We've had harbour masters and marinas asking for a small boat that clears floating litter on its own, so let's build one: an unmanned electric catamaran, made to order, about 12 a year. Every customer's harbour is different, so it has to cope with most of them as it stands. It should sweep a strip at least 1 m wide at about 1 m/s, take up to 10 kg of litter out of the water at once, and bring home 50 kg a trip in the slotted 600 × 400 Euro crates the cleaning crews already use. Two people on the quay must be able to lift the full crate out.

It gets a 4 m by 2 m berth, has to pass under gangways 1.2 m above the water, and must float in half a metre. I want 6 hours on 48 V, because that's what our chargers are. It will lean on quay walls with 1 kN, hit one at 1 m/s now and then, and lie on a mooring line pulling 500 N. Electrics to IP65, everything fit for salt water and sun. If a hull gets holed, it stays afloat and upright. Anyone on the quay must be able to stop it. Aim for 250 kg empty; the launching trolley is rated 350 kg.

Customers will pay about €30,000, so materials and labour need to stay under €18,000. Remember we're a small plastics and metal shop with two fitters. We can't laminate glass, and at this volume we can't pay for large steel moulds.

The designer's answer:

**What the harbour asks**

Four cases set the structure: 50 kg in the crate, 1 kN on a corner against a quay with a 1 m/s bump on top, 500 N on a mooring line, and the boat sitting on a slip with one hull hanging free. The rest is room: 4 × 2 m of berth, 1.2 m of air and 0.5 m of water.

**From the water into the crate**

A net between the hulls is cheapest, but the catch washes out when the boat backs off, and the crew must haul it from the water. A scoop on a 1.1 m arm, pivoted 725 mm above the keel, stands about 1.5 m above the water when upright, which no 1.2 m gangway allows. An inclined belt lifts continuously and stays low.

The belt climbs at 30°. At 20° the same 750 mm rise needs 2.06 m of boat instead of 1.30 m, and with the pods raised the boat would outgrow its berth. Cleats 35 mm high hold the litter. It leaves the head drum onto a 32° chute and drops into the crate, which hangs in a sheet-metal cradle with notches for the crew's hands. The notches leave only a 40 × 3 mm strip on each side. Flat, it would see 180 MPa under a full crate, close to yield, so a 25 mm lip is folded down along each edge.

The stems stand 1,286 mm apart and the belt is 596 mm wide. A slotted aluminium screen on each bow narrows the path, and a rubber flap closes the gap beside the conveyor's foot.

**Hulls without a laminating shop**

Welded 3 mm aluminium weighs 8.1 kg/m² and means long seams on curved shells. Vacuum-formed 5 mm ASA weighs about 5.4 kg/m², stands sunlight and needs only one-sided tools, though what they add to each of 12 boats isn't costed yet. Each hull is two formings with 2° of draft, joined 360 mm above the keel over bonded straps.

The hulls must float deep enough to cover the propeller tips at 260 mm and the thruster tunnels at 235 mm. The bows are therefore slim, and the inboard sides lean in at 10° to 15° below a knuckle. I estimate a draught of 310 mm empty and 340 mm loaded.

Three watertight bulkheads divide each hull into four compartments, with foam in the bow and behind the battery bay. They stand in a 3 mm gap-filling bond, because formed shells vary.

**Tying two hulls together**

Three 60 × 40 × 3 box beams in 6061 join the hulls. With one hull hanging, about 1,360 N acts 0.98 m from the far joint: 444 N m a beam, or 49 MPa on a section modulus of 9.1 cm³. Welded 6061 yields at about 110 MPa. Two beams would still hold, at 73 MPa, but the third earns its place: the fore beam carries the conveyor's pivot, the mid and aft beams the crate. Each end has four M10 screws through the hull into a tapped 12 mm plate, and a knee passes the load to a frame or bulkhead. Whether the knee's bond and the shell carry those 444 N m isn't shown; it has to be worked out and proof-loaded.

**Driving and lifting the belt**

10 kg on the slope pulls 49 N, or 2.8 N m at the sprockets' 57 mm radius. The gear motor gives 8 N m at 40 rpm, so the belt runs at 0.24 m/s. Sprockets on both drums engage the belt's punched edges, so it cannot wander.

For transit the conveyor tilts 18°, which brings its foot above the loaded waterline. Conveyor and litter come to about 51 kg. Even with all of it 0.55 m from the pivot, that is 275 N m. Two 800 N actuators on a lever of 288 mm (306 mm when raised) give 460 N m, and their screws lock themselves. They hang from an arched portal that leaves the litter's path open.

Cheeks are anodised 5052 sheet, drums 316 stainless, and the shafts run in polymer bushes that accept sea water.

**Thrust and steering**

Shafts through the hulls would need underwater seals in a 5 mm plastic wall. I hang two pods from the aft beam and steer by difference of thrust. Each should give about 200 N from a direct-drive 600 W motor at 1,100 rpm. The 30 × 5 strut sees 200 N × 447 mm = 89 N m, or 42 MPa. A pod swings up 60° by hand for cleaning, and its fin ends level with the keel, so it costs no draught while the boat floats level. Housings are turned and anodised, with zinc nose tips. The propellers are sintered PA12, which needs no mould.

A bought 50 N tunnel thruster in each bow holds the boat against a wall.

**Meeting the quay**

Rubber rollers at the four corners touch first, with fenders between them. Behind each roller a 10 mm plate spreads the load, and a horizontal knee ties it to the hull's other walls. I estimate 5 kN in a 1 m/s bump and about 17 MPa in the shell.

**Power, cables and stopping**

Two 48 V, 50 Ah batteries hold 4.8 kWh, or 800 W for 6 hours. Both pods at full power take over 1,200 W, so 6 hours means cruising below that.

Cables run in ducts along the channel and enter the hulls through glands 550 mm above the keel. Four stop buttons, a radio stop and a watchdog open two relays in series, which cut every drive. Each side has a button on the hood and one on the arch, since buttons to starboard alone would leave a quay to port with only the radio stop.

**Building and servicing it**

Everything that carries the beams is bonded into the upturned topside while it is open. The bottom then closes over it. Beams, conveyor and pods follow as bench-built groups, then decks, arch and hood, which suits two fitters. Battery and bilge pump come out through the deck hatch. Belt, motors, actuators, thrusters, batteries, lamps and crate are bought.

**Check against the brief**

- Clearing litter on its own: not shown. Autopilot, satellite compass and camera are aboard, but the software that steers by them isn't in the model and must prove itself in a harbour before release.
- Swept width 1 m: met, 1,286 mm.
- Speed 1 m/s: to be tested; I estimate 400 N of thrust.
- 10 kg on the belt: met, 2.8 of 8 N m. The rest leaves 92 N for friction; litter and belt press on the rails with about 130 N, so a coefficient of 0.7 is covered, and plastic on plastic has about 0.3.
- 50 kg in the crate: met. If the cradle merely rests on its beams, the two strips beside the hand notches share about 22 N m. With its lip each has a section modulus of about 0.4 cm³, so 11 N m is 28 MPa, against a yield of about 190 MPa.
- Crate lifted out by two people: missed from the quay. There is a hand notch at each end, but the far one lies about 1.2 m from the quay, so one person may have to stand on the side deck. Before release the boat needs a lifting device that two people can work from the quay. The model doesn't have it: its reach of about 0.9 m with 52 kg, its footing and the quay's height above the boat are still to be worked out.
- Berth 4 × 2 m: met, 3.09 m long, 3.38 m with pods raised, 1.74 m wide.
- Gangway 1.2 m: met on the estimated draught, about 1.01 m.
- Water 0.5 m: met on the same estimate, about 0.40 m at the loaded stern.
- 6 hours on 48 V: to be tested; the batteries allow 800 W on average, and at full thrust they last under 4 hours.
- Quay, 1 kN and the 1 m/s bump: to be tested.
- Mooring, 500 N: to be tested at the deck. At the end of the bollard's cross bar it gives 63 MPa.
- IP65: to be tested. Lamps, actuators, belt motor and stop buttons are bought to IP67, but our own pod housings and the closed hulls that shelter the power panels must prove their seals.
- Salt and sun: ASA, stainless, anodising and zinc serve this; life to be tested.
- Holed hull: to be tested. I estimate 5° of heel with one compartment flooded, 13° with two neighbours.
- Stop from the quay: met alongside a low quay, to port and to starboard; missed otherwise. The buttons stand about 0.3 m and 0.5 m in from the rollers, and about 0.5 m and 0.7 m above the water, so from a high quay nobody reaches them. Once the boat is out of reach, only someone with the radio stop can stop it. Before release, every quay it works along needs a radio stop hung where anyone can take it.
- 250 kg empty: missed, my tally is about 277 kg. The 350 kg trolley limit is met empty; with 60 kg of litter aboard it would be 337 kg, too near for a tally, so the first boat must be weighed before any is hauled out full. Would the buyer accept 277 kg? Losing 27 kg would cost battery hours or hull thickness.
- €18,000: not costed; prices, tools and the fitters' hours must be added up before release. One-sided tools, laser-cut sheet, one beam section and bought drives serve it.

Other weak spots: a full crate trims the boat about 2.3° by the stern, which puts the hull joint there under water, so every hull gets a leak test. The crate's slotted floor hangs in the water and drags, so the trials of speed and running time must carry a full crate.

design.py (build123d, millimetres) builds the pieces and their assembly, and ends with product, the parts list, where each made piece names the folder of its shop programs. Part 1 of 6:

FILE: design.py
"""Fighter, an unmanned catamaran that collects floating litter in harbours.

x runs aft from the bow tips, y to starboard, z up from the keels. A size named _B is a half-breadth.
Shells are drawn for the port side, in the boat's own frame, and mirrored.
"""
import math
from functools import cache

from build123d import *


# ---- hulls: vacuum-formed ASA where a boatyard lays up glass
HULL_WALL, HULL_DRAFT, HULL_EDGE = 5, 2, 18
OUTER_B, INNER_B = 705, 419  # at the sheer joint
SHEER_Z, DECK_Z = 360, 610
STEM_X, TRANSOM_X = 30, 2982
FUNNEL_ANGLE, SHOULDER_X, SHOULDER_R, BOW_B = 23, 164, 100, 586  # the inboard side flares from the stem to a slim bow
HOLLOW_X, HOLLOW_R, KNEE_X, KNEE_R = 840, 300, 1050, 170  # and fills out beside the conveyor, so that the closed hulls float level
KNUCKLE_Z, BOW_FLARE, SIDE_FLARE = 345, 10, 15  # below the knuckle the inboard side leans in, so that the hulls float deep enough to cover tunnels and propellers
KEEL = [(STEM_X - 3, 400, 0), (46, 100, 130), (300, 38, 1200), (760, 0, 3000), (2020, 0, 1500), (2770, 262, 700), (TRANSOM_X - 3, 280, 24), (TRANSOM_X + 1, 400, 0)]  # x, z, radius
SKEG_B, SKEG_T = 650, 20
SKEG = [(1850, 0), (2410, 0, 12), (2490, 175), (1850, 175)]
TUNNEL_X, TUNNEL_Z, TUNNEL_BORE, TUNNEL_OD, TUNNEL_HOLE = 287, 185, 100, 110, 110.45
PLUG_X, PLUG_Z, PLUG_D, PLUG_HOLE = 340, 440, 92, 86  # the port beside the head of the thruster's stem
COAMING_X, COAMING_B, COAMING_L, COAMING_W, COAMING_H, COAMING_R = 1628, 570, 446, 196, 22, 40  # battery hatch
HULL_B = (OUTER_B + INNER_B) / 2

# ---- decks and hood. A row is x, then the control points (half-breadth, z) of that section, from outboard to inboard
SKIN, SEAM, SHELL_EDGE, SHELL_DRAFT = 4, 3, 11, 3
BAND_B, BAND_Z = 728, 618
LIP_Z = 570  # lower edge round the tip and along the funnel
BAND_EDGE = [(-60, LIP_Z), (60, LIP_Z, 60), (285, 516), (1090, 505, 400), (1270, 469), (1932, 475), (2218, 548), (2272, 690)]
CHINE = [(760, 593), (BAND_B, BAND_Z)]
BOW_ROWS = [
    (-90, [(708, 630), (688, 638), (668, 640), (646, 638), (636, 612), (630, 560), (626, 440)]),
    (-30, [(708, 630), (688, 638), (668, 640), (646, 638), (636, 612), (630, 560), (626, 440)]),
    (30, [(706, 632), (684, 646), (660, 654), (634, 652), (622, 616), (616, 560), (610, 440)]),
    (110, [(700, 640), (668, 668), (636, 690), (606, 688), (591, 630), (582, 560), (572, 440)]),
    (220, [(692, 646), (648, 692), (602, 728), (566, 722), (546, 640), (534, 560), (520, 440)]),
    (380, [(690, 648), (626, 706), (562, 744), (512, 736), (481, 645), (464, 560), (440, 440)]),
    (570, [(690, 648), (612, 710), (525, 748), (458, 738), (422, 645), (402, 560), (380, 440)]),
    (740, [(690, 648), (608, 712), (512, 764), (446, 756), (414, 650), (398, 560), (380, 440)]),
    (870, [(690, 648), (606, 718), (505, 808), (440, 816), (412, 700), (400, 570), (385, 440)]),
    (990, [(688, 648), (622, 742), (510, 878), (425, 905), (392, 830), (385, 620), (370, 440)]),
    (1090, [(686, 648), (655, 765), (560, 925), (445, 935), (365, 985), (310, 760), (280, 440)]),
    (1220, [(686, 648), (668, 770), (585, 930), (455, 905), (365, 1005), (290, 780), (250, 440)]),
    (1370, [(686, 648), (668, 765), (590, 895), (452, 872), (372, 1035), (290, 780), (250, 440)]),
]
BAND_ROWS = [
    (1530, [(686, 648), (668, 760), (595, 865), (455, 840), (372, 840), (290, 700), (250, 440)]),
    (1700, [(686, 648), (668, 748), (600, 830), (490, 810), (400, 750), (310, 640), (250, 440)]),
    (1870, [(686, 648), (668, 722), (610, 760), (515, 740), (420, 690), (330, 600), (250, 440)]),
    *[(x, [(690, 648), (664, 660), (635, 615), (560, 570), (450, 540), (340, 510), (250, 440)]) for x in (1975, 2060, 2200, 2320, 2400)],
]
HATCH_ROWS = [
    (1520, [(686, 648), (668, 760), (595, 862), (452, 835), (378, 1050), (290, 780), (250, 440)]),
    (1610, [(686, 648), (668, 755), (598, 845), (465, 820), (385, 850), (330, 680), (290, 440)]),
    (1740, [(686, 648), (668, 745), (600, 820), (490, 805), (420, 750), (380, 620), (340, 440)]),
    (1870, [(686, 648), (668, 725), (610, 778), (515, 765), (445, 710), (410, 600), (370, 440)]),
    (1945, [(686, 648), (665, 690), (615, 705), (535, 695), (470, 660), (430, 580), (390, 440)]),
    (1985, [(690, 600), (660, 590), (615, 580), (540, 570), (480, 560), (440, 520), (400, 440)]),
    *[(x, [(690, 570), (660, 560), (615, 555), (540, 550), (480, 540), (440, 510), (400, 440)]) for x in (2080, 2160)],
]
HATCH_B, HATCH_TOP_B, HATCH_END = 690, 404, 1985
BAND_TAIL_B, BAND_TAIL_X, BAND_TIP = 658, 2200, (2285, 745)  # inboard edge of the band behind the side hatch, and where it sweeps out to the tip
LIP_EDGE = [(-60, LIP_Z, 0), (905, LIP_Z, 60), (1008, 862, 11)]  # the deck's inboard edge in side view
ROUTER_R = 10
HATCH_SEAM = [(620, HATCH_B, 14), (620, 575, 14), (800, 593, 300), (988, 630, 12), (945, 579, 11), (1105, 578, 40), (1136, 515, 60), (1112, HATCH_TOP_B, 0)]  # x, half-breadth, radius
WELL_X, WELL_B, WELL_L, WELL_W = 410, 655, 124, 110  # recess of the bow bollard
HOOD_Z, HOOD_BAND = 944, 28  # its lower edge, and the upright band over it
HOOD_ROWS = [(x, [(b + 3, HOOD_Z - 55), (b, HOOD_Z), (b - 1, HOOD_Z + HOOD_BAND - 10), (b - 3, HOOD_Z + HOOD_BAND), (b - 12, HOOD_Z + HOOD_BAND + 8), (top + 45, z - 55), (top, z - 6), (top / 2, z)]) for x, b, top, z in (
    (640, 250, 150, 1032), (700, 250, 150, 1032), (790, 280, 175, 1058), (900, 330, 195, 1084), (1060, 388, 215, 1094), (1250, 402, 225, 1096), (1450, 402, 225, 1096), (1600, 402, 225, 1096), (1680, 402, 225, 1096))]
HOOD_TRIM = [(935, 420, 0), (780, 215, 120), (775, 0, 0), (1326, 0, 0), (1332, 205, 130), (1475, 345, 300), (1640, 460, 0)]  # half of its outline in plan
BRIDGE = [(1400, 392, 0), (985, 392, 160), (866, 320, 50), (866, 0, 0)]
BRIDGE_Z, BRIDGE_TOP, BRIDGE_END = 745, HOOD_Z - 1, 1130
AFT_DECK_X, AFT_DECK_END, AFT_DECK_W, AFT_DECK_LIP = 1890, 3006, 312, 565
AFT_Z = DECK_Z + SKIN

# ---- arch
ROOF_Z = 882
ROOF_FRONT = [(532, ROOF_Z - 40, 0), (528, 932, 12), (340, 1008, 60), (0, 1046, 2000)]  # half-breadth, z, radius
ROOF_PLAN = [(2672, 560, 0), (2640, 340, 150), (2660, 0, 0), (2985, 0, 0), (2975, 380, 120), (2868, 560, 0)]
ROOF_CROWN = [(2560, 1010, 0), (2740, 1044, 220), (3040, 960, 0)]
ROOF_EDGE = [(600, ROOF_Z, 0), (500, ROOF_Z, 0), (335, 946, 60), (0, 966, 1000)]  # lower edge of its front and back

# ---- threads and standard parts. Screws in tapped metal are set with threadlocker, those through a hull bedded in sealant
PITCH = {3: 0.5, 4: 0.7, 5: 0.8, 6: 1, 8: 1.25, 10: 1.5}
CLEAR = {3: 3.4, 4: 4.5, 5: 5.5, 6: 6.6, 8: 9, 10: 11}
PILOT = {4.2: 3.4, 4.8: 3.9}  # for tapping screws
KEY = {3: 2.5, 4: 3, 5: 4, 6: 5, 8: 6, 10: 8}
CAP_HEAD = {4: 7, 6: 10, 8: 13}  # ISO 4762
BUTTON_HEAD = {5: 9.5, 6: 10.5, 8: 14, 10: 17.5}  # ISO 7380
PAN_HEAD = {3: (5.6, 2.4), 4.2: (8, 3.5), 4.8: (9.1, 4)}
NUT = {5: (8, 4.7, 6.2), 6: (10, 5.2, 7), 8: (13, 6.8, 9.2), 10: (16, 8.4, 11.4)}  # across flats, plain height, height with nylon insert
WASHER = {5: (5.3, 10, 1), 8: (8.4, 16, 1.6), 10: (10.5, 20, 2)}  # ISO 7089
LARGE_WASHER = (8.4, 24, 2)  # ISO 7093
SEALING_WASHER, SQUEEZED = (5.2, 12, 1.5), 1.2
RIVET_NUT = (7, 8, 12, 5.5)  # hole, head, length, thread
GLAND_D, LARGE_GLAND_D, GLAND_THREAD, LONG_THREAD = 16, 20, 8, 15  # M16 and M20 x 1.5
GLAND = {16: (19, 25, 10), 20: (24, 29, 13)}  # across flats, height, bore
BACK_NUT = {16: (22, 5), 20: (26, 6), 26: (34, 8)}  # nylon, pitch 1.5: across flats, height
FITTING_PLAY = 0.5  # of a threaded fitting in its hole
GROMMET, LEAD_GROMMET = (12, 18, 26), (4, 6, 10)  # bore, hole, rim
GLUE, BOND = 0.2, 3  # bond line, and the gap-filling one between a formed shell and a bulkhead
SLOPE = math.tan(math.radians(HULL_DRAFT))

# ---- cross frame
BEAM_X, BEAM_Z, BEAM_W, BEAM_H, BEAM_WALL = (1455, 1975, 2575), 520, 40, 60, 3
BEAM_TOP, END_PLATE = BEAM_Z + BEAM_H / 2, (110, 80, 8)
BEAM_B = INNER_B + (BEAM_Z - SHEER_Z) * SLOPE - END_PLATE[2] * math.hypot(1, SLOPE)
PORTAL_X, PORTAL_B, EAVES_Z, PORTAL_Z, RAFTER_SLOPE = 1200, 506, 835, 982, 34  # arched, so that what passes under the bridge passes here too
RIDGE_B = PORTAL_B - (PORTAL_Z - EAVES_Z) / math.tan(math.radians(RAFTER_SLOPE))
STAND_B, STAND_T, STAND_R = 330, 8, 42
LUG_T, LUG_GAP, LUG_FORK, ACTUATOR_B, ACTUATOR_Z = 6, 21, (68, 114, 12), 355, 831  # the fork's root and tips over the pin, and a prong's width
CRADLE_B, CRADLE_T, CRADLE_SCREW_B, HAND_NOTCH = 400, 3, 350, (150, 70)
CRADLE_LIP = (22, 35)  # its depth under the sheet, and its distance from the beams, which leaves room for a socket on their bolts
CRATE, CRATE_X, CRATE_Z = (400, 600, 320), 2230, 600  # Euro size
CHUTE_FOOT, CHUTE_SLOPE, CHUTE_L, CHUTE_B, CHUTE_SIDE = (2027, 604), 32, 140, 283, (45, 45, 70)  # a side's width, its flare, and the length over which it rises

# ---- inside the hulls
# Three watertight bulkheads part each hull into bow, battery bay and two after compartments; the boat stays upright with any one of them flooded.
# A ring frame or a bulkhead stands at each cross beam, whose bolts pass through a knee that is bonded to it.
BULKHEAD_T, BULKHEAD_AHEAD = 6, 64
BULKHEAD_X = (1114, *[x - BULKHEAD_AHEAD for x in BEAM_X])
KNEE_H, KNEE_LEG, KNEE_T = 100, 120, 3
PASSAGES = {"thruster": (638, 490), "sidelight": (670, 545)}  # half-breadth and height of the glands in the fore bulkhead
LEVEL_B, LEVEL_Z, LEVEL_BODY, LEVEL_TIP = 645, (35, 45), 24, 21  # a level switch watches the bow, and one the room behind the mid bulkhead
FRAME_OPENING, FRAME_WINDOW, LIMBER_Z, LIMBER_D = (156, 348), (90, 90, 73, 515), 10, 40  # the window's width, height and middle
GIRDER_W, GIRDER_T = 60, 12  # carries the portal's foot to two bulkheads
STRAP_W, STRAP_T, STRAP_LEAD, SHELF_W, SHELF_T = 50, 5, (10, 4), 15, 20  # behind the sheer joint: straps between the bulkheads, shelves round bow and stern
HOOK_T, QUARTER_TIP = 12, (40, 60)  # breasthook and quarter knee tie the rollers' backing plates to stem, transom and inboard side; the knee's width at its two tips
BAY_B = 585  # battery, pump, power panel, foam and drains stand on this line, in the middle of the narrow floor
FOAM, FOAM_Z, BOW_FOAM_X, BOW_FOAM_L, BOW_FOAM_Z = (290, 190, 300), (140, 190), 400, 640, (60, 340)
BACKING = {8: (84, 60, 12), 10: (104, 72, 12)}  # tapped plates behind M8 and M10 screws
PATTERN = {8: (62, 40), 10: (72, 40)}
ROLLER_BACKING, ROLLER_BACKING_X, FORK_SCREWS = (200, 120, 10), 20, (40, 76)  # carries 5 kN on a bow roller, from a quay met at 1 m/s
SCREEN_BACKING, FENDER_BACKING, DECK_PAD = (68, 26, 8), (210, 30, 12), (60, 20, 14)
DUCT_L, DUCT, DUCT_X, DUCT_Z, LANE = 300, (50, 35), (1430, 1930, 2250), 450, 13
TRAY_X, TRAY_Z, TRAY_L, TRAY_W, TRAY_H, TRAY_FLARE, TRAY_T, TRAY_LIP = BULKHEAD_X[0] + BULKHEAD_T, 90, 550, 136, 40, (6, 16), 2, 30  # above the bilge water
SLEEPER, SLEEPER_X = (20, 110, TRAY_Z - HULL_WALL), 1655
BATTERY, BATTERY_SOCKET, SOCKET_D, SOCKET_THREAD, BATTERY_PLUG = (360, 130, 340), 155, 30, 14, (38, 45)  # lowered through the hatch, and slid forward along the tray to trim the boat
BATTERY_X, BATTERY_DROP, WEBBING_X, WEBBING = TRAY_X + BATTERY[0] / 2, 1602, 1415, (25, 1.5)
PUMP_X, PUMP_D, PUMP_H, PUMP_OUTLET, PUMP_SCREWS, PUMP_PAD = 1730, 60, 62, 30, 84, (110, 30, 16)  # under the open hatch
PANEL, PANEL_Z, PANEL_SCREWS = (460, 172, 5), 355, (440, 90)  # stands upright on the mid bulkhead, clear of the battery's way out
PANEL_X = BULKHEAD_X[2] - DECK_PAD[2] - PANEL[2]
UNIT_EAR, UNIT_FOOT = 12, 3
UNITS = {"Pod controller": (110, 64, 36), "Thruster controller": (80, 44, 26), "Converter": (90, 60, 32), "Contactor": (44, 44, 58), "Fuse": (44, 24, 26), "Junction box": (44, 60, 30),
         "Branch fuses": (44, 36, 22), "Pump converter": (50, 44, 22), "Bilge terminals": (44, 60, 24), "Autopilot": (80, 48, 18), "Computer": (80, 48, 30)}
PANEL_UNITS = {"Fuse": (175, 45), "Contactor": (100, 45), "Branch fuses": (25, 45), "Thruster controller": (-68, 45), "Pump converter": (-165, 45),  # up, outboard
               "Junction box": (175, -40), "Bilge terminals": (100, -40), "Pod controller": (-8, -40), "Converter": (-140, -40)}
PANEL_LEADS = [  # diameter, height of the loop over the panel, and the terminal (unit, up, outboard) at each end
    (7, 86, ("Contactor", -12, -10), ("Pod controller", 38, -2)), (5, 78, ("Contactor", -16, 4), ("Thruster controller", 28, -12)), (5, 78, ("Contactor", 12, 6), ("Converter", 36, -6)),
    (7, 62, ("Junction box", -16, -18), ("Pod controller", 48, -22)), (5, 62, ("Junction box", -16, 14), ("Thruster controller", 34, 8)), (5, 50, ("Junction box", -4, -8), ("Converter", 36, 24)),
    (3, 74, ("Junction box", -6, 20), ("Contactor", 10, -8)), (5, 52, ("Converter", 26, 24), ("Branch fuses", -12, 4)), (5, 70, ("Branch fuses", 12, -6), ("Junction box", 2, -16)),
    (4, 84, ("Fuse", -16, -6), ("Pump converter", 12, -8)), (4, 44, ("Pump converter", 16, 6), ("Bilge terminals", -16, 16)), (4, 46, ("Bilge terminals", 16, 0), ("Junction box", 12, 12))]
DECK_GEAR_B, SWITCH_X, INLET_X, BUZZER_X, SWITCH_BODY, INLET_DEEP = 612, 1295, 1360, 1180, (50, 45), 28  # through the deck under the side hatch, with the outlet's thread
VENT_X, VENT_B, VENT = 1330, 560, (24, 14, 12)  # the hull breathes through a membrane under the side hatch: across flats, height, bore
BREATHER_D, BREATHER_Z = 3, 590  # and its compartments through a hole in each watertight bulkhead, above any flooded water line
WALL_GLAND_X, WALL_GLAND_Z = (1735, 1775), 550  # trunk cable, pod cable
OUTLET_X, OUTLET_Z, OUTLET_D, OUTLET_THREAD, ELBOW = 1865, 520, 26, 32, (44, 40)  # the elbow's axis behind the hull's side, and its tail
DRAIN_X, DRAIN_D, DRAIN_HOLE, DRAIN_HEAD, DRAIN_FLANGE, SOCKET_H = (1080, 1580, 1945, 2545), 20, 32, (26, 3), (44, 2), 11  # a flush plug in the keel of each compartment, which also serves its leak test
THRUSTER_B, THRUSTER_D, THRUSTER_L, THRUSTER_POD, THRUSTER_SHAFT = 658, 94, 47, 44, (8, 7, 28)  # propeller; the motor's length inboard, and its diameter; the shaft, over its flat, and its end
TRUNK_D, TRUNK_BORE, TRUNK_Z, STEM_HEAD, STEM_RING = 32, 17, 415, 30, (20, 2)  # the stem rises in a trunk that is bonded to the tunnel, so that its seal lies above the water
THRUSTER_LEAD = PASSAGES["thruster"][0] - THRUSTER_B

# ---- fittings on the hulls
FENDER_X, FENDER_Z, FENDER = (705, 2375), 432, (338, 128, 40)
FENDER_R, FENDER_CORE, FENDER_TONGUE, FENDER_LIP, FENDER_SCREWS = 44, (286, 76, 6), (60, 4), 6, 180  # the rubber is sprung over four tongues of a core that is screwed on from outside
ROLLER_X, ROLLER_Z, ROLLER_D, ROLLER_REACH, ROLLER_OUT = (36, 2968), 456, 158, 102, 88
TREAD_H, TREAD_RECESS, ROLLER_HUB_D, AXLE_D = 33, 21, 45, 20  # the thin web over the recess cushions a bump
FORK_W, FORK_GAP, FORK_T, FORK_EAR = 68, 104, 5, 26
BOLLARD_X, BOLLARD_B, BOLLARD_PLATE = (WELL_X, 2905), 647, (100, 70, 5)
POST_D, POST_H, BAR_D, BAR_L, BAR_Z = 35, 120, 14, 100, 84
SIDELIGHT_X, SIDELIGHT_Z, SIDELIGHT, SIDELIGHT_SCREWS = 900, 572, (82, 54, 32), (12, 28)
BATTEN_X, BATTEN_Z, BATTEN_L, BATTEN_H, BATTEN_T, BATTEN_WALL = (400, 965, 1430), 568, 450, 40, 28, 3
LIGHT_PAD_L = 90
BAND_OUT = BATTEN_T + 0.75 * GLUE + SKIN  # the band's face, from the hull's side
SCREEN_Z, SCREEN_T, SCREEN_ROWS, SCREEN_RIM = (-180, 110), 3, (35, 75), 22  # up from the sheer
SCREEN_FEET, SCREEN_FOOT, SCREEN_APEX = (55, 430), 62, (326, -230)  # from the bow's shoulder; the apex stands beside the conveyor's foot
LOUVRE, LOUVRE_PITCH, LOUVRE_COUNT = (84, 10), (94, 15), (4, 17)
FLAP_Z, FLAP_T, FLAP_LAP, FLAP_SCREWS, FLAP_PLAY = (SCREEN_Z[0], 20), 3, 36, (-160, -80, 0), 1  # its lower edge and top
TREAD_PLATE = [(1950, 420, 6), (2678, 420, 6), (2678, 526, 6), (2845, 526, 6), (2845, 704, 6), (1950, 704, 6)]
TREAD_T, TREAD_PITCH, TREAD_SCREWS = 2, 42, [(x, b) for x in (2006, 2342, 2636) for b in (457, 667)]
RIB_X, RIB_T, RIB_Z, RIB_B, CLIP_B = (1248, 1862), 6, 618, (470, 672), (PORTAL_B, 636)
CLIP_T, CLIP_BITE = 0.7, 0.4
HANDLE_X, HANDLE_L, HANDLE_H, HANDLE_D, HANDLE_R, HANDLE_ROW = 1295, 128, 28, 8, 12, 0.2

# ---- conveyor, in its own frame: x up the slope from the pivot, z square to the belt
PIVOT_X, PIVOT_Z, CONVEYOR_SLOPE, LIFT = 1523, 725, 30, 18
CHEEK_B, CHEEK_T = 306, 4
CHEEK = [(-1200, -85, 70), (490, -85, 4), (490, -66), (462, -66, 3), (462, -40, 3), (490, -40), (490, 115, 8), (-900, 115, 60), (-1075, 215, 20), (-1200, 115, 40)]  # its foot rises 60 above the water
CHEEK_OUT = CHEEK_B + CHEEK_T
BELT_B, BELT_T, BELT_PITCH, BELT_HOLES, BELT_HOLE = 298, 3.2, 25.4, 132, (11, 7)  # both edges are punched for the sprockets
CLEATS, CLEAT_B, CLEAT_H, CLEAT_T, FIRST_CLEAT = 12, 283, 35, 6, 52  # that one stands so many pitches up from the foot
DRUM_D, DRUM_WALL, DRUM_B = 110, 2, 270
SPROCKET_TEETH, SPROCKET_T, TOOTH = 14, 5, (9, 4, 6)  # a tooth's root, tip and height; the pitch circle lies in the middle of the belt
HEAD_X, TAKE_UP = 390, 15
FOOT_X = HEAD_X - (BELT_HOLES - SPROCKET_TEETH) * BELT_PITCH / 2
HOUSING_D, HOUSING_T, HOUSING_SCREWS, RING_T = 78, 15, (28, 54), 6
BUSH = (25, 28, 35, 1.5)  # bore, seat, flange, flange thickness
JOURNAL_D, STUB_D, SPIGOT_D, END_PLAY = 24.9, 30, 20, 1
PIVOT_D, PIVOT_FLANGE, PIVOT_PCD = 32, (64, 5), 48
TIE_X, TIE_Z, TIE = (-960, -600, -220, 100, 300), 27.5, 25
WEAR_X, WEAR_L, WEAR_B, WEAR = -1030, 1350, 150, (20, 15)
RETURN_X, RETURN_L, RETURN_LEAD, RETURN_SCREWS = -1040, 1280, 50, [200 - 280 * k for k in range(5)] + [-1018]  # rails under the edges of the return run
RETURN_Z = -DRUM_D / 2 - BELT_T - 0.2 - WEAR[1] / 2
RAIL_GROWTH = 6  # the plastic rails grow and shrink on the aluminium, so their screws are run in only snug, in slots
RAIL_X, RAIL_L, RAIL_Z, RAIL, RAIL_SCREWS = -1160, 1650, 92.5, (45, 12), [463 - 400 * k for k in range(5)]
END_RAIL = (110, 25)
JACK_X, JACK_B, JACK, JACK_L = -1050, 319, (30, 22, 8), 60
CHEEK_LIP, CHEEK_LIP_AT, CHEEK_LIP_ANGLE = (180, 23), (-1104, 120), 57  # in line with the flap's edge, and as high as the foot's bearing and jack
ANODE_AT, DISC_ANODE = (-972, -28), (56, 14)
STUD_AT, STUD_FOOT, PIN_D, CLIP_GROOVE = (-310, -35), (40, 8), 10, (8, 1.05)  # DIN 6799 8
MOTOR_X, MOTOR_D, MOTOR_PCD, MOTOR_BOSS, MOTOR_PLATE, MOTOR_SCREWS = 190, 62, 48, 32, (110, 3), 84
MOTOR_GLAND = (62, -22)
PULLEY_B, PULLEY_BORE, PULLEY_TEETH, PULLEY_L, TOOTH_PITCH = 326, 15, 40, 28, 5  # HTD 5M
DRIVE_KEY = (5, 5, 20)  # DIN 6885 A
GUARD_X, GUARD_Z, GUARD_H, GUARD_T, GUARD_SCREWS = (230, 450), (-80, 60), 50, 2, [(268, -68), (432, -68), (438, 46)]
GUARD_POST_D, CAP_D, CAP_THROAT, CAP_WALL, CAP_LOW = 12, 87, 77, 2.5, 8
ACTUATOR_IN, ACTUATOR_STROKE = 205, 100  # pin to pin, drawn in

# ---- pods, along their axis from the nose
POD_X, POD_B, POD_Z, POD_D = 2683, 335, 145, 104
POD_SEAM, POD_END, POD_SCREWS, MOUTH_D, MOUTH_END = 111, 241, 119, 88, 123  # the screws stand in a wide mouth, whose holes the O-ring passes untouched
NOSE_TIP, NOSE_CONE, ANODE_L = 5, 44, 19  # the tip of the nose is the anode
STATOR_D, STATOR_AT, STACK, GAP_D, ROTOR_BORE = 85, 150, 50, 63, 51
BEARING, BEARING_AT = (15, 32, 9), (129, 208)  # 6002
SEAT_D, FLOAT, INNER_SEAT_D = BEARING[1] + 0.03, 0.2, BEARING[0] + 0.01  # G7: the outer rings slide in, and each takes the thrust of one direction; m5
TRACK_D, SEAL_D, SEAL_W, SEAL_AT, SEAL_LEAD = 14, (24, 26), 7, (219, 232), 3.5  # the after bearing passes the track untouched; the room between the two seals is packed with grease
O_RING, O_RING_AT = (81, 2.5), 131.6
STRUT_AT, STRUT_D, STRUT_WALL, STRUT_DEEP, STRUT_TOP = 92, 30, 5, 22, 790
LEAD_R, LEAD_D, DOWEL_R, DOWEL, DOWEL_HOLE = 30, 16, -8, (10, 100), 10.1  # the dowel is set in epoxy, which seals its holes
LEAD_SLEEVE, LEAD_SLEEVE_AT = (14, LEAD_D - 0.1, 15), STRUT_AT + 7  # keeps the motor's leads off the edge of the strut's hole
POD_LEAD_D, POD_LEAD_PITCH, POD_CABLE_D, JACKET_END, POTTING = 3.6, 4, 12, 70, (46, 96)  # the cable's stripped end is potted in the strut, which shuts the motor off
PROP_AT, PROP_L, PROP_D, PROP_PITCH, PROP_BORE, DRIVE_PIN = 243, 46, 230, 175, 12, (5, 30)
BLADE = [(18, 34, 12), (45, 48, 9), (75, 62, 6.5), (98, 54, 4.5), (110, 34, 3), (PROP_D / 2 - 0.5, 12, 2)]  # radius, chord, thickness
FIN = [(-45, 118), (-145, 163, 6), (-145, 203, 6), (-45, 203)]
STRUT_X = POD_X + STRUT_AT
JAW, JAW_Z, JAW_BOLTS, BRACKET_T = (80, 36, 20), (610, 735), 56, 8
BRACKET_PIN, BRACKET_W = (2712, 610), 2 * (JAW[2] + BRACKET_T)
SWING, SWING_R, STOP_ANGLE = 60, 56, 300  # the pod swings up about the bracket pin; a second pin takes the thrust
LOCK_R, LOCK_ANGLE, LOCK_D, LOCK_THREAD, LOCK_STROKE = 40, 220, 8, 16, 9  # an index plunger holds the pod down or up
BRACKET = [(2642, 530, 50), (2746, 530, 50), (2822, 586, 12), (2822, 760, 10), (2752, 781, 10), (2642, 724, 8)]
BRACKET_LUG = [(2595, 490), (2660, 490, 30), (2760, 540, 14), (2756, 580, 10), (2734, 590, 10), (2730, 632, 18), (2690, 632, 30), (2595, 550)]
LUG_PLAY, LOCATOR_D, LOCATOR_DEEP = 0.5, 6.2, 3.5
PIN_SLEEVE, PIN_SLEEVE_HOLE, PIN_FLANGE, NYLON_WASHER = 13.8, 14, (28, 1.5), (10.5, 20, 2)  # keep the bronze pins off the aluminium
MOUNT_W = BRACKET_W + 2 * (LUG_PLAY + BRACKET_T)
BRACKET_WINDOWS = [[(2668, 722, 3), (2734, 757, 4), (2734, 704, 4)], [(2656, 710, 4), (2722, 692, 3), (2656, 628, 3)], [(2682, 636, 3), (2734, 686, 3), (2734, 636, 4)], [(2752, 648, 5), (2752, 702, 5), (2806, 702, 5), (2806, 648, 5)]]
COWL, COWL_W, COWL_WALL, COWL_OUTLET = [(-75, -4, 5), (102, -4, 5), (102, 36, 14), (40, 56, 60), (-75, 56, 12)], 64, 4, 80

# ---- canopy, mast and arch
VISOR_T = 7
VISOR = [(1020, 0, 150), (1015, 60, 40), (716, 135, 45), (700, 0, 400)]  # half of its outline in plan
MASK_SIDE = [(716, 1120), (720, 1032, 20), (750, 982, 14), (790, 976, 12), (796, 944, 14), (868, 936, 5), (868, 1120)]
MASK_PLAN, MASK_WALL, EYE_Z = [(900, 262, 0), (835, 262, 30), (700, 150, 60), (700, 0, 0)], 3, 1004
HOOD_RIB_T, ARM_B, ARM_X, RIB_SCREW_B, RIB_WINDOW, RIB_LEAD = 8, 200, 905, (100, 240), (300, 44, 1042), (268, 1022)
MAST_X, MAST_Z, MAST_FOOT, MAST_PCD, MAST_D, MAST_WALL = 926, 1097, (88, 5), 70, 20, 2
PLATFORM_Z, PLATFORM, LAMP_D, LAMP_Z, LAMP_PCD, MAST_EYE_Z = 1236, (92, 8), 72, (26, 58, 78), 50, 1170
LEG_B, LEG_W, LEG_X, LEG_WALL, LEG_FLOOR, LEG_SCREWS_X = 477, 90, 2683, 4, 6, 2775
LEG = [(AFT_Z, 2946), (730, 2896), (884, 2852), (1000, 2838)]  # z, after edge
LEG_CABLE, LEG_WINDOW = [(2740, 652), (2790, 932)], (110, 40)  # the window admits the cable and a key to the screws
STOP_LINK_X = 2815  # here the cable between the two after stop buttons passes from leg to leg, under the roof
ANTENNA_X, ANTENNA_Z, ANTENNA_POST, ANTENNA_FOOT, ANTENNA_SCREWS = 2842, 1172, (40, 30, 2), (84, 84, 3), 62
YARD, YARD_SCREWS, ANTENNA = (44, 130, 4), 96, (44, 400, 20)
SPREADER, SPREADER_Z, PUCK_B, POST_LEAD_Z, PUCK_STUD = (56, 300, 4), 1090, 132, 1058, 14

# ---- controls
SHELTER_X, SHELTER_END, SHELTER_Z, SHELTER_B, SHELTER_T, SHELTER_SCREW_B = BEAM_X[2] + BEAM_W / 2, 2717, 802, 238, 3, 200
BOX, BOX_Z, BOX_WALL, BOX_LID, BOX_SCREWS = (420, 180, 70), 700, 4, 20, (400, 160)
BOX_BOSS, BOX_GLAND_PITCH, BOX_GLAND_Z, BOX_UNIT_Y = 12, 30, 19, 175
BOX_GLANDS = ("antenna", "port trunk", "port actuator", "belt motor", "camera", "mast lamps", "fore stop", "starboard actuator", "starboard trunk", "aft stop")
AFT_STOP_Z, FORE_STOP_X, FORE_STOP_ROW, STOP_HOLE = 790, 1080, 0.735, 22.5  # stop buttons on the outside of both arch legs and on both sides of the hood
BOARD, BOARD_SCREWS = (292, 100, 1.6), [(x, -22) for x in (-140, -60, 0, 60, 140)] + [(x, 44) for x in (-140, -47, 47, 140)]
BOARD_Y, BOARD_LEADS = 30, {"Autopilot": (-138, 14), "Computer": (138, 14)}  # the board stands high in the box, 55 clear of the glands, for its plugs


def rounded(corners, inset=0):
    """A face through corners (x, y) or (x, y, radius), drawn in by inset all round."""
    spots = [Vector(c[0], c[1]) for c in corners]
    hand = math.copysign(1, sum(a.cross(b).Z for a, b in zip(spots, spots[1:] + spots[:1])))
    stops = []
    for k, corner in enumerate(corners):
        come, go = (spots[k] - spots[k - 1]).normalized(), (spots[(k + 1) % len(spots)] - spots[k]).normalized()
        turn = math.atan2(come.cross(go).Z, come.dot(go))
        left = Vector(-(come + go).Y, (come + go).X).normalized()
        at = spots[k] + left * (hand * inset / math.cos(turn / 2))
        radius = corner[2] - inset * hand * math.copysign(1, turn) if len(corner) > 2 and corner[2] else 0
        leg = radius * math.tan(abs(turn) / 2)
        stops.append((at - come * leg, at + left * math.copysign(radius / math.cos(turn / 2) - radius, turn), at + go * leg) if radius > 0 else (at,))
    edges = []
    for here, then in zip(stops, stops[1:] + stops[:1]):
        edges += [Edge.make_three_point_arc(*here)] if len(here) > 1 else []
        edges += [Edge.make_line(here[-1], then[0])] if (here[-1] - then[0]).length > 1e-5 else []
    face = Face(Wire(edges))
    return face if face.normal_at().Z > 0 else -face


def oblong(length, width, radius=0, x=0, y=0):
    """The corners of a rectangle about (x, y)."""
    return [(x + i * length / 2, y + j * width / 2, radius) for i, j in ((-1, -1), (1, -1), (1, 1), (-1, 1))]


def across(face, half=1500):
    """A side view (x, z) drawn out across the boat."""
    return Solid.extrude(Plane.XZ.offset(-half) * face, (0, -2 * half, 0))


def along(face, start=-200, end=3300):
    """A section (y, z) drawn out along the boat."""
    return Solid.extrude(Plane.YZ.offset(start) * face, (end - start, 0, 0))


def upright(face, low=0, high=1400):
    """A plan (x, y) drawn up."""
    return Solid.extrude(Pos(0, 0, low) * face, (0, 0, high - low))


def drafted(plan, base, top, wall=0, draft=HULL_DRAFT):
    """A plan that narrows by its draft from the height base to the height top."""
    face = Pos(0, 0, base) * rounded(plan, wall)
    return Solid.extrude_taper(face if top > base else -face, (0, 0, top - base), draft)


def port(corners):
    return [(c[0], -c[1], *c[2:]) for c in corners]


def both(half):
    """A symmetric plan from its starboard half, which crosses the middle twice."""
    k = next(i for i, c in enumerate(half) if c[1] == 0)
    fore, aft = half[:k + 1], half[k + 1:]
    return fore + port(fore[-2::-1]) + port(aft[:0:-1]) + aft


def blend(points, t):
    """The point at t (0 to 1) of the cubic B-spline with these control points."""
    spans = len(points) - 3
    k = min(max(int(t * spans), 0), spans - 1)
    knots = [min(max(i - 3, 0), spans) for i in range(k, k + 8)]
    p = list(points[k:k + 4])
    for level in (1, 2, 3):
        for j in range(3, level - 1, -1):
            share = (t * spans - knots[j]) / (knots[j + 4 - level] - knots[j])
            p[j] = tuple(a + (b - a) * share for a, b in zip(p[j - 1], p[j]))
    return p[3]


def on_skin(rows, u, v, wall=0):
    """The point that lies wall under the faired skin, u across and v along."""
    spot = lambda s, t: Vector(blend([blend([(x, -b, z) for b, z in points], s) for x, points in rows], t))
    here = spot(u, v)
    return here - (spot(u, v + 1e-6) - here).cross(spot(u + 1e-6, v) - here).normalized() * wall if wall else here


def faired(rows, wall=0, floor=300):
    """The solid under a faired skin, or the room inside its wall."""
    count, steps, sections = 4 * (len(rows[0][1]) - 3), 3 * (len(rows) - 3), []
    for j in range(steps + 1):
        points = [on_skin(rows, i / count, j / steps, wall) for i in range(count + 1)]
        if j in (0, steps):
            points = [Vector(rows[-bool(j)][0], p.Y, p.Z) for p in points]
        a, b = points[0], points[-1]
        sides = [b, Vector(b.X, b.Y, floor), Vector(a.X, a.Y, floor), a]
        sections.append(Wire([Edge.make_spline(points, parameters=list(range(count + 1))), *(Edge.make_line(p, q) for p, q in zip(sides, sides[1:]))]))
    return Solid.make_loft(sections)


def leaned(z, flare):
    """How far the inboard side is drawn in under the knuckle, beyond its draft."""
    return max(KNUCKLE_Z - z, 0) * (math.tan(math.radians(flare)) - SLOPE)


def hull_plan(fore, aft, fore_r=0, aft_r=0, z=SHEER_Z):
    """The port hull's outline between two stations, at the height z but without its draft."""
    funnel, hollow = math.tan(math.radians(FUNNEL_ANGLE)), (BOW_B - INNER_B) / (KNEE_X - HOLLOW_X)
    slim, inner = BOW_B + leaned(z, BOW_FLARE), INNER_B + leaned(z, SIDE_FLARE)
    side = [(KNEE_X - (slim - inner) / hollow, slim, HOLLOW_R), (SHOULDER_X - (slim - BOW_B) / funnel, slim, SHOULDER_R)]
    bow = [(KNEE_X, inner, KNEE_R), *side, (fore, BOW_B + (SHOULDER_X - fore) * funnel, fore_r)] if fore < SHOULDER_X else [(fore, inner, fore_r)]
    return port([(fore, OUTER_B, fore_r), (aft, OUTER_B, aft_r), (aft, inner, aft_r), *bow])


def hull_form(profile, far_z, wall, rim):
    """A hull half's outside, or its inside: the side view cut by the drafted plan, with round edges. rim: how far it runs on past the sheer."""
    near_z = SHEER_Z + math.copysign(rim, SHEER_Z - far_z)
    with BuildPart() as form:
        if far_z < KNUCKLE_Z:
            loft([Pos(0, 0, z) * rounded(hull_plan(-20, 3100, z=z), wall + (SHEER_Z - z) * SLOPE) for z in (near_z, KNUCKLE_Z, far_z)], ruled=True)
        else:
            add(drafted(hull_plan(-20, 3100), near_z, far_z, wall - rim * SLOPE))
        add(across(rounded(profile, wall)), mode=Mode.INTERSECT)
        sides = [f for f in form.faces() if abs(f.normal_at().Y) > 0.5]
        rims = [e for f in sides for e in f.edges() if sum(e.is_same(k) for g in sides for k in g.edges()) == 1]
        fillet([e for e in rims if abs(e.center().Z - near_z) > 1], HULL_EDGE - wall)
    return form.part


@cache
def bottom_form(wall=0, rim=0):
    return hull_form(KEEL, -10, wall, rim)


@cache
def topside_form(wall=0, rim=0):
    lean = (DECK_Z - SHEER_Z) * math.tan(math.radians(HULL_DRAFT))
    side = [(STEM_X - 2.5, SHEER_Z - 40), (TRANSOM_X + 1, SHEER_Z - 40), (TRANSOM_X - lean, DECK_Z, 26), (STEM_X + lean - 1, DECK_Z, 26)]
    with BuildPart() as form:
        add(hull_form(side, DECK_Z + 10, wall, rim))
        add(drafted(oblong(COAMING_L, COAMING_W, COAMING_R, COAMING_X, -COAMING_B), DECK_Z - 20, DECK_Z + 50, wall))
        deck = form.faces().filter_by(Plane.XY).filter_by_position(Axis.Z, DECK_Z - wall - 0.1, DECK_Z - wall + 0.1)[0]
        fillet(deck.inner_wires()[0].edges(), 5 + wall)
    return form.part


def creases(solid):
    """The edges at which two faces meet at an angle."""
    faces = [(face, face.edges()) for face in solid.faces()]
    normals = lambda edge: [face.normal_at(edge @ 0.5) for face, edges in faces if any(edge.is_same(e) for e in edges)]
    return [edge for edge in solid.edges() if len(pair := normals(edge)) == 2 and pair[0].get_angle(pair[1]) > 1]


def band_walls(wall):
    """The band's face and the bow tip."""
    low = 440
    tip, b = (low - BAND_Z) * SLOPE, OUTER_B - (low - SHEER_Z) * SLOPE + BAND_OUT * math.hypot(1, SLOPE)
    return drafted([(tip, -b, 40), (2340, -b, 30), (2340, 0), (tip, 0)], low, 1040, wall)


@cache
def deck_form(wall=0):
    with BuildPart() as form:
        add(faired([(x, CHINE + points) for x, points in BOW_ROWS + BAND_ROWS], wall))
        add(band_walls(wall), mode=Mode.INTERSECT)
        skin = form.faces().filter_by(GeomType.BSPLINE).sort_by(SortBy.AREA)[-1]
        fillet([e for e in skin.edges() if (e @ 0.5).X < 45 or (e @ 0.5).X < 2300 and (e @ 0.5).Y < -OUTER_B], SHELL_EDGE - wall)  # chine and tip
    return form.part


HATCH_NET = [(x, CHINE + points) for x, points in BOW_ROWS + HATCH_ROWS]


@cache
def hatch_form(wall=0):
    return faired(HATCH_NET, wall)


HOOD_NET = [(x, half + [(-b, z) for b, z in half[::-1]]) for x, half in HOOD_ROWS]


@cache
def hood_form(wall=0):
    return faired(HOOD_NET, wall, floor=800)


@cache
def bridge_form(wall=0):
    with BuildPart() as form:
        add(drafted(BRIDGE[:-1] + port(BRIDGE[-2::-1]), BRIDGE_Z - 20, HOOD_Z + 20, wall, SHELL_DRAFT))
        split(bisect_by=Plane.XY.offset(BRIDGE_TOP - wall), keep=Keep.BOTTOM)
        fillet([e for e in form.faces().sort_by(Axis.Z)[-1].edges() if e.center().X < BRIDGE[0][0] - 20], 24 - wall)
    return form.part


@cache
def aft_deck_form(wall=0):
    with BuildPart() as form:
        plan = oblong(AFT_DECK_END - AFT_DECK_X + 60, AFT_DECK_W, 20, (AFT_DECK_END + AFT_DECK_X - 60) / 2, -HULL_B)
        add(drafted(plan, AFT_DECK_LIP - 20, AFT_Z + 10, wall, SHELL_DRAFT))
        split(bisect_by=Plane.XY.offset(AFT_Z - wall), keep=Keep.BOTTOM)
        fillet(form.faces().sort_by(Axis.Z)[-1].edges(), 9 - wall)
    return form.part


@cache
def roof_form(wall=0):
    front = ROOF_FRONT + [(-b, z, r) for b, z, r in ROOF_FRONT[-2::-1]]
    crown = ROOF_CROWN + [(ROOF_CROWN[-1][0], 800), (ROOF_CROWN[0][0], 800)]
    with BuildPart() as form:
        add(drafted(both(ROOF_PLAN), ROOF_Z - 20, 1060, wall, SHELL_DRAFT))
        add(along(rounded(front, wall)), mode=Mode.INTERSECT)
        add(across(rounded(crown, wall)), mode=Mode.INTERSECT)
        fillet([e for e in creases(form.part) if e.bounding_box().max.Z > ROOF_Z], SHELL_EDGE - wall)
    return form.part


def hatch_opening():
    """The plan of what is cut from the fore deck: the side hatch, and all that lies inboard of it and of the band's tail."""
    return port(HATCH_SEAM + [(990, HATCH_TOP_B, ROUTER_R + 1), (990, 100), (2450, 100), (2450, BAND_TIP[1]), BAND_TIP, (BAND_TAIL_X, BAND_TAIL_B, 60), (HATCH_END, BAND_TAIL_B), (HATCH_END - 30, HATCH_B, 20)])


def hatch_plan():
    return port(HATCH_SEAM[:-1] + [(HATCH_SEAM[-1][0], HATCH_TOP_B - SEAM), (HATCH_END + 60, HATCH_TOP_B - SEAM), (HATCH_END + 60, BAND_TAIL_B - 100), (HATCH_END - 30, HATCH_B, 20)])


def well_plan():
    return oblong(WELL_L, WELL_W, ROUTER_R + 1, WELL_X, -WELL_B)


def band_cut():
    return BAND_EDGE + [(2450, 690), (2450, 300), (-60, 300)]


def band_side():
    """The plan of the band, which the cut along its lower edge goes through."""
    return port([(-80, 800), (2500, 800), (2500, 640), (1000, 640), (1000, 670), (-80, 670)])


def lip_cut():
    return LIP_EDGE + [(1400, LIP_EDGE[-1][1]), (1400, 300), (-60, 300)]


def lip_side():
    """The plan of the inboard skirt, which the cut along the lip goes through."""
    return port([(-80, 680), (100, 680), (700, 470), (1050, 425), (1500, 425), (1500, 100), (-80, 100)])


def roof_plan():
    return ROOF_EDGE + [(-b, z, r) for b, z, r in ROOF_EDGE[-2::-1]] + [(-600, 700), (600, 700)]


def folded(path, thickness, radius):
    """The section of a bent sheet whose right-hand face follows path."""
    spots, near, far = [Vector(p) for p in path], [], []
    for k, spot in enumerate(spots):
        come = (spots[max(k, 1)] - spots[max(k, 1) - 1]).normalized()
        go = (spots[k + 1] - spot).normalized() if k + 1 < len(spots) else come
        turn = math.atan2(come.cross(go).Z, come.dot(go))
        other = spot + Vector(-(come + go).Y, (come + go).X).normalized() * (thickness / math.cos(turn / 2))
        radii = (0, 0) if abs(turn) < 1e-6 else (radius + thickness, radius) if turn > 0 else (radius, radius + thickness)
        near.append((spot.X, spot.Y, radii[0]))
        far.append((other.X, other.Y, radii[1]))
    return rounded(near + far[::-1])


def lobe(start, centre, radius, end):
    """Corners that run from start, counter-clockwise round a circle, to end."""
    bearing = lambda p, hand: math.atan2(p[1] - centre[1], p[0] - centre[0]) + hand * math.acos(radius / math.dist(p[:2], centre))
    first = bearing(start, 1)
    sweep = (bearing(end, -1) - first) % (2 * math.pi)
    reach = radius / math.cos(sweep / 4)
    return [start, *[(centre[0] + reach * math.cos(first + sweep * k), centre[1] + reach * math.sin(first + sweep * k), radius) for k in (0.25, 0.75)], end]


def four(length, width, x=0, y=0):
    return [c[:2] for c in oblong(length, width, 0, x, y)]


def circle_of(diameter, count=4, start=45):
    return [(diameter / 2 * math.cos(math.radians(start + 360 * k / count)), diameter / 2 * math.sin(math.radians(start + 360 * k / count))) for k in range(count)]


def seat(side, at, up=(0, 0, 1), ahead=(1, 0, 0)):
    """A place on one side (-1 port, 1 starboard): its origin, z axis and x axis, each as (x, outboard, z)."""
    origin, z, x = (Vector(v[0], side * v[1], v[2]) for v in (at, up, ahead))
    return Plane(origin, x_dir=x, z_dir=z).location


def edgewise(side, b, thickness, x=0, z=0):
    """The place of a plate that is drawn in side view and stands outboard of b."""
    return Pos(x, side * b + (side > 0) * thickness, z) * Rot(90, 0, 0)


def on_outer(side, x, z, out=0):
    return seat(side, (x, OUTER_B - (z - SHEER_Z) * SLOPE, z), (0, 1, SLOPE)) * Pos(0, 0, out)


def on_inner(side, x, z):
    return seat(side, (x, INNER_B + (z - SHEER_Z) * SLOPE, z), (0, -1, SLOPE))


def hull_floor(x):
    """The height of the hull's inside over the keel line."""
    return min(p.Z for p, _ in bottom_form(HULL_WALL).find_intersection_points(Axis((x, -BAY_B, 0), (0, 0, 1))))


def on_floor(side, x, length):
    """The place of a flat piece of this length on the hull's floor."""
    fore, aft = (hull_floor(x + k * length / 2) for k in (-1, 1))
    return seat(side, (x, BAY_B, (fore + aft) / 2), (fore - aft, 0, length), (length, 0, aft - fore))


def pattern(place, size, up=0):
    return [place * Pos(x, y, up) for x, y in four(*PATTERN[size])]


def sink(diameter, places, depth=400, above=None):
    """Holes down the z axis of each place; without a depth, right through."""
    above = depth if above is None and depth == 400 else above or 0
    with Locations(*[(p if isinstance(p, Location) else Pos(*p)) * Pos(0, 0, above) for p in places]):
        Cylinder(diameter / 2, depth + above, align=HANGING, mode=Mode.SUBTRACT)


def tap(size, places, depth, above=0):
    """Blind tapped holes."""
    sink(size, places, depth, above)
    sink(size - PITCH[size], places, depth + 3 * PITCH[size])


def turn(profile):
    revolve(Plane.XZ * rounded(profile), Axis.Z)


def rod(diameter, low, high, mode=Mode.ADD):
    with Locations((0, 0, low)):
        Cylinder(diameter / 2, high - low, align=STANDING, mode=mode)


def hexagon(flats):
    return rounded(circle_of(flats / math.cos(math.pi / 6), 6, 0))


def other_hand(piece):
    with BuildPart() as twin:
        add(piece.mirror(Plane.XZ))
    return twin.part


STANDING, HANGING = (Align.CENTER, Align.CENTER, Align.MIN), (Align.CENTER, Align.CENTER, Align.MAX)
CONVEYOR = Pos(PIVOT_X, 0, PIVOT_Z) * Rot(0, -CONVEYOR_SLOPE, 0)


# ---- hulls


def fork_place(side, end):
    """The middle of a roller fork's web; end is 0 at the bow, 1 at the stern."""
    return on_outer(side, ROLLER_X[end] + ROLLER_REACH * (1 - 2 * end), ROLLER_Z) * Rot(0, 0, 180 * end)


def fork_screws(side, end, out=0):
    return [fork_place(side, end) * Pos(x, y, out) for x, y in four(*FORK_SCREWS)]


def deck_places(side):
    """Where screws go down into backing plates: the two bollards, the arch leg and the portal."""
    return [seat(side, (x, BOLLARD_B, DECK_Z)) for x in BOLLARD_X] + [seat(side, (LEG_SCREWS_X, LEG_B, DECK_Z)), seat(side, (PORTAL_X, PORTAL_B, DECK_Z), ahead=(0, 1, 0))]


def clip_places(side):
    return [seat(side, (x + RIB_T / 2, b, DECK_Z), ahead=(0, 1, 0)) for x in RIB_X for b in CLIP_B]


def screen_place(side):
    """The bow's shoulder at the sheer. z runs up the line in which the funnel's face meets the bow's inboard side."""
    up = Vector(SLOPE * math.tan(math.radians(FUNNEL_ANGLE) / 2), SLOPE, 1)
    return seat(side, (SHOULDER_X, BOW_B, SHEER_Z), tuple(up), tuple(up.cross(Vector(0, -1, SLOPE))))

def screen_path():
    """The starboard screen's corners, from aft: a foot on the inboard side, the apex, a foot on the funnel."""
    turn = math.acos((math.cos(math.radians(FUNNEL_ANGLE)) + SLOPE ** 2) / (1 + SLOPE ** 2))
    fore, aft = SCREEN_FEET
    return [(aft + SCREEN_FOOT, 0), (aft, 0), SCREEN_APEX, *[(-s * math.cos(turn), s * math.sin(turn)) for s in (fore, fore + SCREEN_FOOT)]]


def screen_face(side, number, height=sum(SCREEN_Z) / 2):
    """The middle of one of the screen's four flats, in the screen's frame; x is up, z points into the channel."""
    (x0, y0), (x1, y1) = screen_path()[number:number + 2]
    return seat(side, ((x0 + x1) / 2, (y0 + y1) / 2, height), (y0 - y1, x1 - x0, 0), (0, 0, 1))


def screen_screws(side, heights=SCREEN_ROWS):
    return [screen_place(side) * screen_face(side, foot, height) for foot in (0, 3) for height in heights]


def flap_place(side):
    """The screen's long flat at the apex, on the face toward the channel; x is up, y runs forward on the starboard side."""
    (x0, y0), (x1, y1) = screen_path()[2:4]
    return screen_place(side) * seat(side, (x0, y0, 0), (y0 - y1, x1 - x0, 0), (0, 0, 1)) * Pos(0, 0, SCREEN_T)


def flap_screws(side):
    return [flap_place(side) * Pos(height, side * FLAP_LAP / 2) for height in FLAP_SCREWS]


def fender_screws(side):
    return [on_outer(side, x + k * FENDER_SCREWS / 2, FENDER_Z) for x in FENDER_X for k in (-1, 1)]


def deck_screws(side):
    """Tapping screws; the first clip's screw goes into the portal girder."""
    return [seat(side, (x, b, DECK_Z)) for x, b in TREAD_SCREWS] + clip_places(side)[1:]


def deck_gear(side):
    """The main switch, the charge socket and the bilge buzzer."""
    return [seat(side, (x, DECK_GEAR_B, DECK_Z)) for x in (SWITCH_X, INLET_X, BUZZER_X)]


def vent_place(side):
    return seat(side, (VENT_X, VENT_B, DECK_Z))


def drain_places(side):
    """z points out of the keel."""
    return [on_floor(side, x, DRAIN_FLANGE[0]) * Rot(180, 0, 0) * Pos(0, 0, HULL_WALL) for x in DRAIN_X]


def tunnel_place(side):
    """The tunnel lies in the bottom of its holes, on a bed of glue."""
    return seat(side, (TUNNEL_X, OUTER_B, TUNNEL_Z + (TUNNEL_HOLE - TUNNEL_OD - GLUE) / 2), (0, 1, 0))


def make_port_bottom():
    with BuildPart() as bottom:
        add(bottom_form())
        add(bottom_form(HULL_WALL), mode=Mode.SUBTRACT)
        sink(TUNNEL_HOLE, [tunnel_place(-1)])
        sink(DRAIN_HOLE, drain_places(-1), HULL_WALL + 2, 2)
    return bottom.part


def make_starboard_bottom():
    return other_hand(make_port_bottom())


def topside_holes(side):
    """Diameter, and the places that have it."""
    *small, portal = deck_places(side)
    return {
        CLEAR[10]: [p for at in [portal] + [on_inner(side, x, BEAM_Z) for x in BEAM_X] for p in pattern(at, 10)],
        CLEAR[8]: [p for at in small for p in pattern(at, 8)] + fork_screws(side, 0) + fork_screws(side, 1) + fender_screws(side),
        CLEAR[6]: screen_screws(side) + [on_outer(side, SIDELIGHT_X, SIDELIGHT_Z)],
        PILOT[4.2]: deck_screws(side),
        CLEAR[4]: clip_places(side)[:1],
        LARGE_GLAND_D + FITTING_PLAY: [on_inner(side, x, WALL_GLAND_Z) for x in WALL_GLAND_X] + [vent_place(side)],
        OUTLET_D + FITTING_PLAY: [on_inner(side, OUTLET_X, OUTLET_Z), *deck_gear(side)],
        PLUG_HOLE: [on_outer(side, PLUG_X, PLUG_Z)],
    }


@cache
def make_port_topside():
    with BuildPart() as topside:
        add(topside_form())
        add(topside_form(HULL_WALL), mode=Mode.SUBTRACT)
        split(bisect_by=Plane.XY.offset(DECK_Z + COAMING_H), keep=Keep.BOTTOM)
        split(bisect_by=Plane.XY.offset(SHEER_Z + 0.9 * GLUE))
        for diameter, places in topside_holes(-1).items():
            sink(diameter, places, HULL_WALL + 2, 2)
    return topside.part


def make_starboard_topside():
    return other_hand(make_port_topside())


def make_service_plug():
    """Four barbed tongues snap behind the hull's wall, and its rim is bedded in sealant. A blade under the rim prises it out."""
    skirt, barb, behind, end = PLUG_HOLE / 2 - 0.2, PLUG_HOLE / 2 + 0.5, -HULL_WALL - 0.1, -12
    with BuildPart() as plug:
        turn([(0, 0), (skirt - 1, 0), (skirt - 1, end), (skirt, end), (skirt, 0), (PLUG_D / 2, 0), (PLUG_D / 2, 1.5, 1), (0, 1.5)])
        with PolarLocations(0, 4):
            add(Solid.revolve(Plane.XZ * rounded([(skirt - 0.5, behind), (barb, behind), (barb, behind - 1), (skirt, end + 1), (skirt - 0.5, end + 1)]), 20, Axis.Z))
        for angle in (-1, 21):
            with PolarLocations(skirt, 4, angle):
                Box(6, 2, -end, align=HANGING, mode=Mode.SUBTRACT)
    return plug.part


def make_skeg():
    with BuildPart() as skeg:
        extrude(rounded(SKEG), SKEG_T)
        extrude(rounded(KEEL), SKEG_T, mode=Mode.SUBTRACT)
    return skeg.part


def tunnel_ends():
    """The bow's two sides on the tunnel's axis, outboard from the thruster's middle."""
    lean = (SHEER_Z - TUNNEL_Z) * SLOPE
    return BOW_B + lean + leaned(TUNNEL_Z, BOW_FLARE) - THRUSTER_B, OUTER_B - lean - THRUSTER_B


def thruster_place(side):
    """z runs outboard, y up."""
    return seat(side, (TUNNEL_X, THRUSTER_B, TUNNEL_Z), (0, 1, 0), (-side, 0, 0))


def make_tunnel():
    with BuildPart() as tunnel:
        inboard, outboard = tunnel_ends()
        rod(TUNNEL_OD, inboard - TUNNEL_OD, outboard)
        split(bisect_by=Plane(Pos(0, 0, inboard) * Rot(-BOW_FLARE, 0, 0)))
        sink(TUNNEL_BORE, [(0, 0)])
        sink(GLAND_D + FITTING_PLAY, [Pos(0, TUNNEL_OD / 2, THRUSTER_LEAD) * Rot(-90, 0, 0)], 10)
    return tunnel.part


def make_stem_trunk():
    """z is the height above the tunnel's axis."""
    with BuildPart() as trunk:
        rod(TRUNK_D, TUNNEL_BORE / 2, TRUNK_Z - TUNNEL_Z)
        sink(TRUNK_BORE, [(0, 0)])
        sink(TUNNEL_OD, [Rot(90, 0, 0)])
    return trunk.part


def strap_section():
    """y is up, z points at the wall. The lower edge is bevelled, to lead the bottom on."""
    half, (length, depth) = STRAP_W / 2, STRAP_LEAD
    return [(0, 0), (half, -half * SLOPE), (half, -STRAP_T), (-half, -STRAP_T), (-half, -depth), (length - half, (length - half) * SLOPE)]


def strap_length(bay):
    return BULKHEAD_X[bay + 1] - BULKHEAD_X[bay] - BULKHEAD_T - 1


def make_sheer_strap(bay):
    with BuildPart() as strap:
        extrude(Plane.YZ * rounded(strap_section()), strap_length(bay) / 2, both=True)
    return strap.part


SHELF_INSET, SHELF_END = HULL_WALL + SHELF_T / 2 * SLOPE, TRANSOM_X - 0.5


def make_shelf(closed, open_end):
    """A horseshoe behind the sheer joint, from the stem or the transom to a bulkhead."""
    beyond = math.copysign(50, open_end - closed)
    plan = hull_plan(closed, open_end + beyond, HULL_EDGE) if beyond > 0 else hull_plan(open_end + beyond, closed, 0, HULL_EDGE)
    with BuildPart() as shelf:
        extrude(rounded(plan, SHELF_INSET), SHELF_T)
        extrude(rounded(plan, SHELF_INSET + SHELF_W), SHELF_T, mode=Mode.SUBTRACT)
        split(bisect_by=Plane.YZ.offset(open_end), keep=Keep.BOTTOM if beyond > 0 else Keep.TOP)
    return shelf.part


def make_bow_shelf():
    return make_shelf(STEM_X, BULKHEAD_X[0] - 0.5)


def make_stern_shelf():
    """It ends short of the transom, since the two formings may differ in length."""
    return make_shelf(SHELF_END - BOND, BULKHEAD_X[3] + BULKHEAD_T + 0.5)


def make_transom_bond():
    with BuildPart() as bond:
        Box(BOND, OUTER_B - INNER_B - 2 * HULL_EDGE, SHELF_T, align=(Align.MAX, Align.CENTER, Align.CENTER))
    return bond.part


HOOK_INSET = HULL_WALL + (ROLLER_Z + HOOK_T / 2 - SHEER_Z) * SLOPE
HOOK_B, HOOK_REACH, HOOK_R = OUTER_B - HOOK_INSET - ROLLER_BACKING[2], ROLLER_REACH + ROLLER_BACKING_X + ROLLER_BACKING[0] / 2, HULL_EDGE - HULL_WALL + HOOK_INSET


def make_hook(plan, kept):
    """Wedged up the hull's draft against a roller's backing plate, and bonded all round."""
    with BuildPart() as hook:
        extrude(rounded(plan, HOOK_INSET), HOOK_T)
        extrude(rounded(port(kept)), HOOK_T, mode=Mode.INTERSECT)
    return hook.part


def make_breasthook():
    end = ROLLER_X[0] + HOOK_REACH
    return make_hook(hull_plan(STEM_X - 0.5, BULKHEAD_X[1], HOOK_R), [(0, HOOK_B), (end, HOOK_B), (end, INNER_B), (0, INNER_B)])


def make_quarter_knee():
    start, (outboard, inboard) = ROLLER_X[1] - HOOK_REACH, QUARTER_TIP
    return make_hook(hull_plan(BULKHEAD_X[3], SHELF_END, 0, HOOK_R), [(TRANSOM_X, HOOK_B), (start, HOOK_B), (start, HOOK_B - outboard), (TRANSOM_X - inboard, INNER_B), (TRANSOM_X, INNER_B)])


def half_room(z):
    """Half of the hull's inside width at the height z, without the lean of its inboard side."""
    return (OUTER_B - INNER_B) / 2 - HULL_WALL - abs(z - SHEER_Z) * SLOPE


def hull_section(number, inset):
    """The hull's inside at a bulkhead, round the portal girder, drawn in by inset. x points outboard, y is the height above the keel."""
    floor, top, corner = hull_floor(BULKHEAD_X[number] + BULKHEAD_T), DECK_Z - HULL_WALL, HULL_EDGE - HULL_WALL
    notch = [(PORTAL_B - HULL_B + k * GIRDER_W / 2, top - depth) for k, depth in ((1, 0), (1, GIRDER_T), (-1, GIRDER_T), (-1, 0))] if number < 2 else []
    return rounded([(half_room(floor), floor, corner), (half_room(SHEER_Z), SHEER_Z), (half_room(top), top, corner), *notch, (-half_room(top), top, corner), (-half_room(SHEER_Z), SHEER_Z),
                    (-half_room(KNUCKLE_Z), KNUCKLE_Z), (leaned(floor, SIDE_FLARE) - half_room(floor), floor, corner)], inset)


def make_bond(number, keep):
    """The adhesive round a bulkhead, above or below the sheer."""
    with BuildPart() as bond:
        extrude(hull_section(number, GLUE / 2), BULKHEAD_T)
        extrude(hull_section(number, BOND), BULKHEAD_T, mode=Mode.SUBTRACT)
        split(bisect_by=Plane((0, SHEER_Z, 0), z_dir=(0, 1, 0)), keep=keep)
    return bond.part
